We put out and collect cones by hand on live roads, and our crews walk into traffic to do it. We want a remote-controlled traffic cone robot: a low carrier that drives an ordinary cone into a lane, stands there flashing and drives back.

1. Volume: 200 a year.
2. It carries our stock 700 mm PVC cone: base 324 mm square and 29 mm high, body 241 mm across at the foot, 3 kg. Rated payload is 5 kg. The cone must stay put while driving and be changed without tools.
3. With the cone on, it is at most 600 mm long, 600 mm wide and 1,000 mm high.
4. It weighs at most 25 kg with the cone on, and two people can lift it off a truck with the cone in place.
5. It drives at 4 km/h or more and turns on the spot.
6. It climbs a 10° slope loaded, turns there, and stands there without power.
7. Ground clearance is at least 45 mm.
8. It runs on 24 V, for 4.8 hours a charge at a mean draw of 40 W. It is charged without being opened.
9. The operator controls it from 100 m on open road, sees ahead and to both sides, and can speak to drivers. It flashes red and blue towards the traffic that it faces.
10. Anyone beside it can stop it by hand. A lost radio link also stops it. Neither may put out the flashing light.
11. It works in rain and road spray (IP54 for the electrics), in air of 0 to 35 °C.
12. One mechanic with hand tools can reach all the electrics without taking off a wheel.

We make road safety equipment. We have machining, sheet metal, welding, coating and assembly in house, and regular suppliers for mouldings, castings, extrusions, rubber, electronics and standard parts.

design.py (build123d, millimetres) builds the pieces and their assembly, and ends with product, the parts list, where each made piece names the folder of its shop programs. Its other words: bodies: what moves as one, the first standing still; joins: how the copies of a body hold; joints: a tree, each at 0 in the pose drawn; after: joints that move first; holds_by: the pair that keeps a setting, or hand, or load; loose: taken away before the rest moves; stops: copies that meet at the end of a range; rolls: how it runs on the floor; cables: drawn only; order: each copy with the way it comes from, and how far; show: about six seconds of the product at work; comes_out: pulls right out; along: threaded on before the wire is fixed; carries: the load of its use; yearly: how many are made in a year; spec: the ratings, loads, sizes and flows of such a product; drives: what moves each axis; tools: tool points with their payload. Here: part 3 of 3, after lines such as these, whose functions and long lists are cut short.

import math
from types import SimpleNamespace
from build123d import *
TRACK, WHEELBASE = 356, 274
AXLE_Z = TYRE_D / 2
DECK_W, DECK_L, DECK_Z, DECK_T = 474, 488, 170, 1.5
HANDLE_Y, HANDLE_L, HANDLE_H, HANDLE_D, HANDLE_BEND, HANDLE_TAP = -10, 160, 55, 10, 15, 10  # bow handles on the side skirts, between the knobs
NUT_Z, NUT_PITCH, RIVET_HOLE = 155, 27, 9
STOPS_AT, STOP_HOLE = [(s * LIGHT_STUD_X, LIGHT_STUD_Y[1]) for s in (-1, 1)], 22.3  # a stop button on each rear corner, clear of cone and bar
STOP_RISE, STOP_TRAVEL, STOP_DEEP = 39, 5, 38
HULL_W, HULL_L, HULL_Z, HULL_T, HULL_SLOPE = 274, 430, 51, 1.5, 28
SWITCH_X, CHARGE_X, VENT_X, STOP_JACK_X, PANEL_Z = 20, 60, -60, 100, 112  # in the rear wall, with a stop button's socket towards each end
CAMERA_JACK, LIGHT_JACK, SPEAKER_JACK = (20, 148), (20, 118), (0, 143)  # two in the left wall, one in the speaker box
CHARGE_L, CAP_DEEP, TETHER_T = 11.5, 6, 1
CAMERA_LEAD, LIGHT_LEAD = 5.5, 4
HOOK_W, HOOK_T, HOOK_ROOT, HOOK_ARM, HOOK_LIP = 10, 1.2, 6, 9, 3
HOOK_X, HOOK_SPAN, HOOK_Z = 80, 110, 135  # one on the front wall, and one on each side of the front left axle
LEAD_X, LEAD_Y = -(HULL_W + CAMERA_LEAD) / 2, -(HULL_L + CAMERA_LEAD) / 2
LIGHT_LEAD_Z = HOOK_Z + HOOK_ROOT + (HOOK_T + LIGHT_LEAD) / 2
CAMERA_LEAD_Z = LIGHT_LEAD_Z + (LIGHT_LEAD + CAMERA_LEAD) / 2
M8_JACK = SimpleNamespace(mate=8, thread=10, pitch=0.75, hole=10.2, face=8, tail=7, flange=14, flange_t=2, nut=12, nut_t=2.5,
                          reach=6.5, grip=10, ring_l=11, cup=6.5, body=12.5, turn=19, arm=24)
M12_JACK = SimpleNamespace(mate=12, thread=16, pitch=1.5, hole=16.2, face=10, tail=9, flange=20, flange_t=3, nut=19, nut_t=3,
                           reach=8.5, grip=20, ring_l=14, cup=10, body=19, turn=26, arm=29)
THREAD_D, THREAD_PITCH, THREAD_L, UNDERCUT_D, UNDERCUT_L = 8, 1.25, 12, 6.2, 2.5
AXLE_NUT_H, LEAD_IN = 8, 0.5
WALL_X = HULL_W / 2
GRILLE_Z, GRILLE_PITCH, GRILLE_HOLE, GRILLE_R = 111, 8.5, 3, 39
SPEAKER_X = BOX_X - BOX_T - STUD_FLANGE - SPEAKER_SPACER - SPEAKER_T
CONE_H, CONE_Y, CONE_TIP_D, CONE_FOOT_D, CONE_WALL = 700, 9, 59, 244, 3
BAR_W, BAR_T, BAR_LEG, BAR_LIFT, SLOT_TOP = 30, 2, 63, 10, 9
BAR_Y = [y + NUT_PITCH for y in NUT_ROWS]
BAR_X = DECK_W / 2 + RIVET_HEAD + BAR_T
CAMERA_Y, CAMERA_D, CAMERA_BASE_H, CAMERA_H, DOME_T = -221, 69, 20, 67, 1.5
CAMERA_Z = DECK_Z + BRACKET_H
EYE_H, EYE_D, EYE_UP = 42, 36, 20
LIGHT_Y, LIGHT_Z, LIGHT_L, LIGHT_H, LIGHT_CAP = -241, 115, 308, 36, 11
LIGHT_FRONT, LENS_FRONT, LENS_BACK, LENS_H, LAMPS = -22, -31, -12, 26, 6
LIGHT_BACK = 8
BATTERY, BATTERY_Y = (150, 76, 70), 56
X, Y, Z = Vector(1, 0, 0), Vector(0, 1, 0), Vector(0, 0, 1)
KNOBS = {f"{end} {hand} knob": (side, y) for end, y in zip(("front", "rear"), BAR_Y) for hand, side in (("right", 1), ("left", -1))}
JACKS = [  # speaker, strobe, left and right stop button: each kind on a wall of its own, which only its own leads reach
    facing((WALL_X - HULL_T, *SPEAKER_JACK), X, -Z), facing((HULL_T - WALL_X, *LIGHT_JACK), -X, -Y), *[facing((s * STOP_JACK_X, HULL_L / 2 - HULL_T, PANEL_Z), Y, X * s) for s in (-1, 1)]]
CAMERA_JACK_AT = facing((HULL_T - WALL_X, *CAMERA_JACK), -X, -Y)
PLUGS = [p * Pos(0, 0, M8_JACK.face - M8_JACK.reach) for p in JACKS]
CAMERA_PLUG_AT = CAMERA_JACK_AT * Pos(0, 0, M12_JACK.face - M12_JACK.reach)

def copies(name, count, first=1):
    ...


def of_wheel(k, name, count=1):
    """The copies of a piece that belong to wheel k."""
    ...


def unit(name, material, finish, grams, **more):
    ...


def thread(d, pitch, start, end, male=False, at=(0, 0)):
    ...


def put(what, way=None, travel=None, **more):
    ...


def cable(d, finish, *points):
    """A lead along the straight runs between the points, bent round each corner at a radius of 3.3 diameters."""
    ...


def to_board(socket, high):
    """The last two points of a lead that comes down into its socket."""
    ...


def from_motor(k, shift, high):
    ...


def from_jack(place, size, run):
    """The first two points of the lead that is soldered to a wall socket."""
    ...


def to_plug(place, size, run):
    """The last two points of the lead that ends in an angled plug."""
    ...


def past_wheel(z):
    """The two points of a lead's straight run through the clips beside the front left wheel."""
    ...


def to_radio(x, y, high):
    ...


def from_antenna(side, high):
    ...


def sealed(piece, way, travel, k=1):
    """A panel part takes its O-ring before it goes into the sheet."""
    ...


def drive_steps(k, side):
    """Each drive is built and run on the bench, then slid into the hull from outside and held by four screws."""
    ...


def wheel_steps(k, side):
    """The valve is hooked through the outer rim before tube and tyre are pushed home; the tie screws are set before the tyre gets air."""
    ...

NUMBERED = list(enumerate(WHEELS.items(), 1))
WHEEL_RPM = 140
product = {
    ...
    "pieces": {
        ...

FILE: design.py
        "Clip screw": {"bought": "ISO7380 M4x8", "finish": "zinc steel"},
        "Bracket screw": {"bought": "ISO7380 M4x10", "finish": "zinc steel"},
        "Motor screw": {"bought": "ISO7380 M4x20"},
        "Set screw": {"bought": "ISO4026 M4x6"},
        "Adapter screw": {"bought": "ISO10642 M3x10", "finish": "stainless steel"},
        "Housing screw": {"bought": "ISO4762 M5x20", "finish": "stainless steel"},
        "Rim tie screw": {"bought": "ISO7380 M4x6", "finish": "black zinc steel"},
        "Rim screw": {"bought": "ISO7380 M5x8", "finish": "zinc steel"},
        "Strobe screw": {"bought": "ISO7380 M5x10", "finish": "zinc steel"},
        "Handle screw": {"bought": "ISO7380 M5x10", "finish": "zinc steel"},
        "Camera screw": {"bought": "ISO7380 M3x8"},
        "Speaker nut": {"bought": "ISO10511 M3"},
        "Floor nut": {"bought": "ISO10511 M3"},
        "Light nut": {"bought": "ISO10511 M4"},
        "Axle nut": unit("serrated flange nut M8, class 8, black zinc plated, DIN 6923", "steel, class 8", "black zinc steel", 7.9, threads=[thread(THREAD_D, THREAD_PITCH, 0, AXLE_NUT_H)]),
    },
    "bodies": {
        "frame": ["Hull-1"],
        **{name: [f"{piece}-{k}" for piece in ("Motor shaft", "Coupling hub", "Set screw", "Coupling disc", "Stub axle", "Bearing inner ring", "Spacer", "Key", "Hub",
                                               "Inner rim", "Outer rim", "Tyre", "Inner tube", "Valve", "Axle nut")]
           + [c for piece in ("Rim screw", "Rim nut", "Rim tie screw") for c in of_wheel(k, piece, 4)] for k, (name, _) in NUMBERED},
        "camera fork": ["Camera fork-1"],
        "camera eye": ["Camera eye-1", "Camera lens-1"],
        "front bar": ["Clamp bar-1"],
        "rear bar": ["Clamp bar-2"],
        **{name: [f"Knob-{k}", f"Knob stud-{k}"] for k, name in enumerate(KNOBS, 1)},
        "left stop button": ["Stop button head-1"],
        "right stop button": ["Stop button head-2"],
        "charge cap": ["Charge cap-1"],
    },
    "joins": [
        *[[c, "Hull-1", "press"] for c in copies("Flange nut", 12) + copies("Wall nut", 7) + copies("Housing nut", 16)],  # self-clinching: the sheet flows into their groove
        *[[c, "Deck-1", "press"] for c in copies("Light stud", 4)],  # self-clinching too
        *[[c, f"Outer rim-{k}", "press"] for k, _ in NUMBERED for c in of_wheel(k, "Rim nut", 4)],  # likewise
        *[[c, "Hull-1", "weld"] for c in copies("Motor channel", 4)],  # ten spot welds each, on a mandrel through the drive's hole
        *[[c, "Hull-1", "weld"] for c in copies("Floor stud", 14)],  # capacitor discharge, through a template
        *[[c, "Deck-1", "crimp"] for c in copies("Rivet nut", 12)],
        *[[c, "Speaker box-1", "weld"] for c in copies("Speaker stud", 4)],  # capacitor discharge, no mark on the grille
        *[[f"Shaft seal-{k}", f"Bearing housing-{k}", "press"] for k, _ in NUMBERED],
        *[[f"Bearing inner ring-{k}", f"Stub axle-{k}", "press"] for k, _ in NUMBERED],
        *[[f"Circlip-{k}", f"Bearing housing-{k}", "snap"] for k, _ in NUMBERED],
        *[[f"Valve-{k}", f"Inner tube-{k}", "glue"] for k, _ in NUMBERED],  # vulcanised in by the tube's maker; its rubber foot is not drawn
        *[[c, "Hull-1", "glue"] for c in copies("Battery pad", 2) + copies("Thermal pad", 4)],  # self-adhesive
        *[[c, "Battery cover-1", "glue"] for c in copies("Battery pad", 4, 3)],
        # The lamp comes assembled: its lenses are bedded in sealant, its caps and strips screwed on
        *[[c, "Strobe housing-1", "glue"] for c in ["Red lens-1", "Blue lens-1", *copies("Strobe cap", 2), *copies("Strobe LED strip", 2)]],
        ["Main switch-1", "Hull-1", "snap"],
        ["Cone-1", "Deck-1", "rests"],  # the bars are pressed down on its base and locked; their preload is not drawn
    ],
    "joints": [
        # The strobe bar is aimed once, on its two screws, and then stands as part of the frame
        *[{"name": f"{name} wheel", "type": "hinge", "on": "frame", "moves": name, "at": [side * TRACK / 2, end * WHEELBASE / 2, AXLE_Z], "axis": [1, 0, 0]}
          for k, (name, (side, end)) in NUMBERED],
        {"name": "camera pan", "type": "hinge", "on": "frame", "moves": "camera fork", "at": [0, CAMERA_Y, CAMERA_Z + CAMERA_BASE_H], "axis": [0, 0, 1], "range": [-150, 150]},
        {"name": "camera tilt", "type": "hinge", "on": "camera fork", "moves": "camera eye", "at": [0, CAMERA_Y, CAMERA_Z + EYE_H], "axis": [-1, 0, 0], "range": [-15 - EYE_UP, 75 - EYE_UP]},
        *[{"name": name, "type": "screw", "on": "frame", "moves": name, "at": [side * BAR_X, y, NUT_Z], "axis": [side, 0, 0], "pitch": 1, "range": [0, 6 * 360], "comes_out": True}
          for name, (side, y) in KNOBS.items()],
        *[{"name": f"{end} bar", "type": "slide", "on": "frame", "moves": f"{end} bar", "at": [0, y, NUT_Z], "axis": [0, 0, 1], "range": [0, BAR_LIFT],
           "after": {f"{end} right knob": 360, f"{end} left knob": 360}, "holds_by": [f"Knob-{2 * k - 1}", f"Clamp bar-{k}"]}
          for k, (end, y) in enumerate(zip(("front", "rear"), BAR_Y), 1)],
        *[{"name": f"{hand} stop button", "type": "slide", "on": "frame", "moves": f"{hand} stop button", "at": [*place, DECK_Z + STOP_RISE], "axis": [0, 0, -1], "range": [0, STOP_TRAVEL],
           "holds_by": [f"Stop button head-{k}", f"Stop button body-{k}"]} for k, (hand, place) in enumerate(zip(("left", "right"), STOPS_AT), 1)],
        {"name": "charge cap", "type": "slide", "on": "frame", "moves": "charge cap", "at": [CHARGE_X, HULL_L / 2, PANEL_Z], "axis": [0, 1, 0], "range": [0, 15], "loose": True},
    ],
    "stops": [
        *[{"joint": f"{end} bar", "at": at, "between": [f"Clamp bar-{k}", other]}
          for k, end in ((1, "front"), (2, "rear")) for at, other in ((0, "Cone-1"), (BAR_LIFT, f"Knob stud-{2 * k - 1}"))],
    ],
    # With a 5 kg cone, 23.5 kg in all, each wheel is asked for: 1.2 N m to gain 0.5 m/s a second up 10 degrees; 2.3 to spin on dry asphalt
    # (0.8 x 58 N x 137 / 225 x 0.08 m); 3.6 to spin on that slope at a friction of 1, and 4.3 at the downhill wheels with rolling resistance. The drivers' limit of 5 A gives the peak.
    # Without current each brake holds 0.06 x 32 = 1.9 N m, over twice the 0.8 that the slope asks.
    "drives": [
        *[{"joint": f"{name} wheel", "by": [f"Gearbox-{k}", f"Motor shaft-{k}"], "rated": 2.7, "peak": 4.7, "speed": WHEEL_RPM * 6, "brake": True} for k, (name, _) in NUMBERED],
        {"joint": "camera pan", "by": ["Camera base-1", "Camera fork-1"], "rated": 0.03, "peak": 0.08, "speed": 90},
        {"joint": "camera tilt", "by": ["Camera fork-1", "Camera eye-1"], "rated": 0.02, "peak": 0.05, "speed": 90},
    ],
    "rolls": {"along": [0, -1, 0], "wheels": [[f"{name} wheel", f"Tyre-{k}"] for k, (name, _) in NUMBERED]},
    "tools": [{"on": "Deck-1", "at": [0, CONE_Y, DECK_Z], "payload_kg": 5}],
    "carries": [{"on": ["Deck-1"], "newtons": 50}],

    # Rails
    #   24 V battery (21 to 29.4 V), fuse F1 25 A: relay K1 -> motor rail, 12 A rated, 20 A at the drivers' limit
    #   24 V through fuse F3 4 A and the main switch: the 12 V converter, and through the first contacts of both stop buttons, in series, K1's coil, precharge and brakes
    #   12 V, 3 A: strobe 1 A, radio and camera 0.6 A, amplifier 0.8 A.  5 V, 0.1 A from a regulator: controller, latch and encoders
    #   charge socket, 29.4 V 2 A, through a diode that keeps its pins dead and fuse F2 3 A to the battery
    # Loads and inputs
    #   motors 1 to 4: a bridge DRV8874 each, U1 to U4, which chops at 5 A by itself, shuts off on a short or heat, and reports its current;
    #     the controller cuts a motor that stays over its 3 A for ten seconds, or that takes current while its encoder stands
    #   brakes 1 to 4: 24 V, 0.15 A each, let go by one MOSFET only for driving; motor (2 x 1 mm2) and brake share a lead and a "motor" socket, 10 A
    #   encoders 1 to 4: the controller's port C, with pull-ups and pin-change interrupts, each by a four-core lead into its "encoder" socket
    #   stop buttons, two contacts each, at two "stop" sockets that the board joins in series: the first drops K1 and the brakes, the second clears a latch that enables K1, bridges and brakes.
    #     A watchdog reset or a lost link clears it too. Releasing the button starts nothing: the latch is set only by a new start command, with the
    #     sticks at rest, once the rail has filled through 470 ohms to 90 %. The controller reads button, rail and battery, and so sees a welded K1
    #   strobe: a MOSFET for each colour, "light" socket; it stays lit in a stop.  Speaker: bridge amplifier, 6 W, "speaker" socket
    #   radio: 12 V, serial link and sound at the "radio" socket; it feeds and steers the camera, and has a coaxial lead to each antenna
    # Camera, strobe, stop buttons and speaker plug into sealed sockets on the outside of the hull. With all but the speaker's pulled and the two front
    #   leads out of their clips, the deck lifts straight off with the strobe on it; the antennas' leads lie in loops for a lift of 150
    # Each inner lead has a keyed plug at the board or the radio; only the sockets are drawn
    # The ties of the leads inside the hull are not drawn
    "cables": [
        *[cable(5.5, "red rubber", *from_motor(k, shift, high), *to_board(f"motor {k}", high)) for k, shift, high in ((1, -1, 126), (2, 1, 148), (3, -1, 126), (4, 1, 148))],
        *[cable(3, "grey rubber", *from_motor(k, shift, high), *to_board(f"encoder {k}", high)) for k, shift, high in ((1, 1, 112), (2, -1, 134), (3, 1, 112), (4, -1, 134))],
        cable(6, "red rubber", (BATTERY[0] / 2 - 13, BATTERY_Y - BATTERY[1] / 2, 103), (BATTERY[0] / 2 - 13, 2, 103), *to_board("battery", 103)),
        cable(4, "red rubber", (CHARGE_X, HULL_L / 2 - HULL_T - 12, PANEL_Z), (CHARGE_X, 175, PANEL_Z), (CHARGE_X, 125, 134), *to_board("charge", 134)),
        cable(4, "red rubber", (SWITCH_X, HULL_L / 2 - 22, PANEL_Z), (SWITCH_X, 175, PANEL_Z), (SWITCH_X, 125, 134), *to_board("switch", 134)),
        cable(4, "yellow rubber", *from_jack(JACKS[2], M8_JACK, 25), (-STOP_JACK_X, 120, 140), (-STOP_JACK_X, 40, 140), *to_board("stop 1", 140)),
        cable(4, "yellow rubber", *from_jack(JACKS[3], M8_JACK, 25), (STOP_JACK_X, 120, 140), (30, 40, 140), *to_board("stop 2", 140)),
        *[cable(4.5, "yellow rubber", (*place, DECK_Z - STOP_DEEP), (*place, PANEL_Z), *to_plug(plug, M8_JACK, 15)) for place, plug in zip(STOPS_AT, PLUGS[2:])],
        cable(3.5, "grey rubber", *from_jack(JACKS[0], M8_JACK, 15), (60, 5, 120), *to_board("speaker", 120)),
        cable(4, "grey rubber", (SPEAKER_X - 20.4, 0, GRILLE_Z + 33), (SPEAKER_X - 20.4, 0, 158), (175, -32, 158), (170, -32, 85), (WALL_X + M8_JACK.turn, 0, 85), *to_plug(PLUGS[0], M8_JACK, 15)),
        cable(3.5, "black rubber", *from_jack(JACKS[1], M8_JACK, 12), (-90, -5, 118), *to_board("light", 118)),
        cable(LIGHT_LEAD, "black rubber", (-60, LIGHT_Y + LIGHT_BACK, LIGHT_Z), (-60, LEAD_Y, LIGHT_Z), (-147, -228, LIGHT_LEAD_Z), *past_wheel(LIGHT_LEAD_Z), *to_plug(PLUGS[1], M8_JACK, 22)),
        cable(4, "grey rubber", *reversed(to_radio(0, 24, 108)), (-62, 6, 108), *to_board("radio", 108)),
        cable(2.5, "brown rubber", *from_antenna(1, 140), (-45, -185, 140), (-60, -50, 140), (-98, -45, 140), *to_radio(0, -24, 140)),
        cable(2.5, "brown rubber", *from_antenna(-1, 140), (-108, -195, 140), (-108, -85, 140), (-128, -60, 140), (-128, -5, 140), (-108, -5, 140), *to_radio(-18, -24, 140)),
        cable(5, "black rubber", *from_jack(CAMERA_JACK_AT, M12_JACK, 40), *to_radio(18, -24, CAMERA_JACK[1])),
        cable(CAMERA_LEAD, "black rubber", (0, CAMERA_Y + 29, CAMERA_Z), (16, -180, 173.5), (66, -180, 173.5),
              (66, -211, 173.5), (121, -248, 174.5), (143, -249, 141), (182, -248, 132), (186, -205, 146), (152, -207, 146), (138, -224, 150), (HOOK_X + HOOK_W, LEAD_Y, CAMERA_LEAD_Z),
              (-70, LEAD_Y, CAMERA_LEAD_Z), (-150, -241, CAMERA_LEAD_Z), *past_wheel(CAMERA_LEAD_Z), *to_plug(CAMERA_PLUG_AT, M12_JACK, 18)),
        {"d": TETHER_T, "finish": "black rubber", "through": [  # the cap's strap
            ["frame", [CHARGE_X + 15, HULL_L / 2 + TETHER_T / 2, PANEL_Z], [1, 0, 0]], ["frame", [CHARGE_X + 24, HULL_L / 2 + 6, PANEL_Z], [0, 1, 0]],
            ["charge cap", [CHARGE_X + 10, HULL_L / 2 + 10, PANEL_Z], [-1, 0, 0]]]},
    ],
    "order": [
        put("Hull-1"),
        put(copies("Motor channel", 2), -X, 30), put(copies("Motor channel", 2, 3), X, 30), put(copies("Floor stud", 14), Z, 120),
        put(copies("Flange nut", 12), -Z, 10), put(copies("Wall nut", 4) + copies("Housing nut", 8), -X, 10), put(copies("Wall nut", 2, 5) + copies("Housing nut", 8, 9), X, 10),
        put("Wall nut-7", Y, 10), put(copies("Cable clip", 2), -X, 20), put(copies("Clip screw", 2), -X, 20), put("Cable clip-3", -Y, 20), put("Clip screw-3", -Y, 20),
        *[step for k, out in enumerate((X, -X, Y, Y), 1) for step in (*sealed("Panel socket", -out, 15, k), put(f"Panel socket nut-{k}", out, 15))],
        *sealed("Camera socket", X, 15), put("Camera socket nut-1", -X, 15),
        *sealed("Main switch", Y, 30), *sealed("Charge socket", -Y, 15),
        put("Cap tether-1", Y, 15), put("Charge socket nut-1", Y, 15), put("Charge cap-1", Y, 15),
        *sealed("Vent", Y, 15), put("Vent nut-1", -Y, 15),
        *[step for k, (_, (side, _)) in NUMBERED for step in drive_steps(k, side)],
        {"group": "speaker box", "steps": [
            put("Speaker box-1"), put(copies("Speaker stud", 4), -X, 100), put(copies("Speaker spacer", 4), -X, 100),
            put(["Speaker-1", "Speaker cone-1"], -X, 110), put(copies("Speaker nut", 4), -X, 100)]},
        put(["Plug body-1", "Plug ring-1"], X, 15), put("@speaker box", X, 40), put(copies("Box screw", 4), X, 20),
        put(copies("Floor spacer", 14), Z, 120), put(copies("Thermal pad", 4), Z, 120), put("Control board-1", Z, 120), put("Radio-1", path=[[0, 0, 20], [10, 0, 0], [0, 0, 100]]),
        put(copies("Battery pad", 2), Z, 120), put("Battery-1", Z, 120),
        {"group": "battery cover", "steps": [put("Battery cover-1"), *[put(f"Battery pad-{k}", way, 15) for k, way in enumerate((-X, X, -Y, Y), 3)]]},
        put("@battery cover", Z, 120), put(copies("Floor nut", 14), Z, 120),
        *[step for k, (_, (side, _)) in NUMBERED for step in wheel_steps(k, side)],
        put("Deck gasket-1", Z, 10), put(copies("Deck spacer", 12), Z, 10),
        {"group": "deck", "steps": [
            put("Deck-1"), put(copies("Light stud", 4), Z, 15), put(copies("Rivet nut", 6), X, 15), put(copies("Rivet nut", 6, 7), -X, 15),
            put("Handle-1", X, 20), put("Handle-2", -X, 20), put("Handle plate-1", -X, 20), put("Handle plate-2", X, 20),
            put(copies("Handle screw", 2), -X, 20), put(copies("Handle screw", 2, 3), X, 20),
            *[step for k in (1, 2) for step in sealed("Antenna socket", -Z, 40, k)], put(copies("Antenna nut", 2), Z, 15),
            *[step for k in (1, 2) for step in (put([f"Stop button body-{k}", f"Stop button head-{k}"], Z, 45), put(f"Stop button nut-{k}", -Z, 45))],
            put(["Right light bracket-1", "Left light bracket-1"], -Z, 40), put(copies("Light nut", 4), -Z, 40),
            put(["Strobe housing-1", "Red lens-1", "Blue lens-1", *copies("Strobe cap", 2), *copies("Strobe LED strip", 2)], -Y, 50),
            put("Strobe screw-1", X, 15), put("Strobe screw-2", -X, 15)]},
        put("@deck", Z, 150), put(copies("Deck screw", 10), Z, 15),
        {"group": "camera", "steps": [
            put("Camera bracket-1"), put([f"Camera {part}-1" for part in ("base", "dome", "fork", "eye", "lens")], Z, 10), put(copies("Camera screw", 4), -Z, 25)]},
        put("@camera", Z, 20), put(copies("Bracket screw", 2), Z, 30), put(copies("Antenna", 2), Z, 15),
        put(["Camera plug body-1", "Camera plug ring-1"], path=[[-15, 0, 0], [0, 0, -120]]),
        put(["Plug body-2", "Plug ring-2"], -X, 110), put(["Plug body-3", "Plug ring-3"], Y, 35), put(["Plug body-4", "Plug ring-4"], Y, 35),
        put(["Cone-1", "Upper collar-1", "Lower collar-1"], Z, 200),
        put(copies("Clamp bar", 2), path=[[0, 0, 70]]),
        *[put([f"Knob-{k}", f"Knob stud-{k}"], X * side, 20) for k, (side, _) in enumerate(KNOBS.values(), 1)],
    ],
    "show": [
        {"light": True, "seconds": 0.4},
        {"move": {"roll": 600, "camera tilt": -25}, "seconds": 1.8},
        {"move": {"camera pan": 80, "camera tilt": 25}, "seconds": 1},
        {"move": {"camera pan": -80, "camera tilt": 0}, "seconds": 1.4},
        {"move": {"roll": 0, "camera pan": 0}, "seconds": 1.8},
    ],
    "spec": {
        "size": [DECK_W + 2 * HANDLE_H, DECK_L / 2 - LIGHT_Y - LENS_FRONT, DECK_Z + CONE_H],
        "grams": 20200,
        "volts": 24, "watts": 40, "run_hours": 4.8,
    },
}
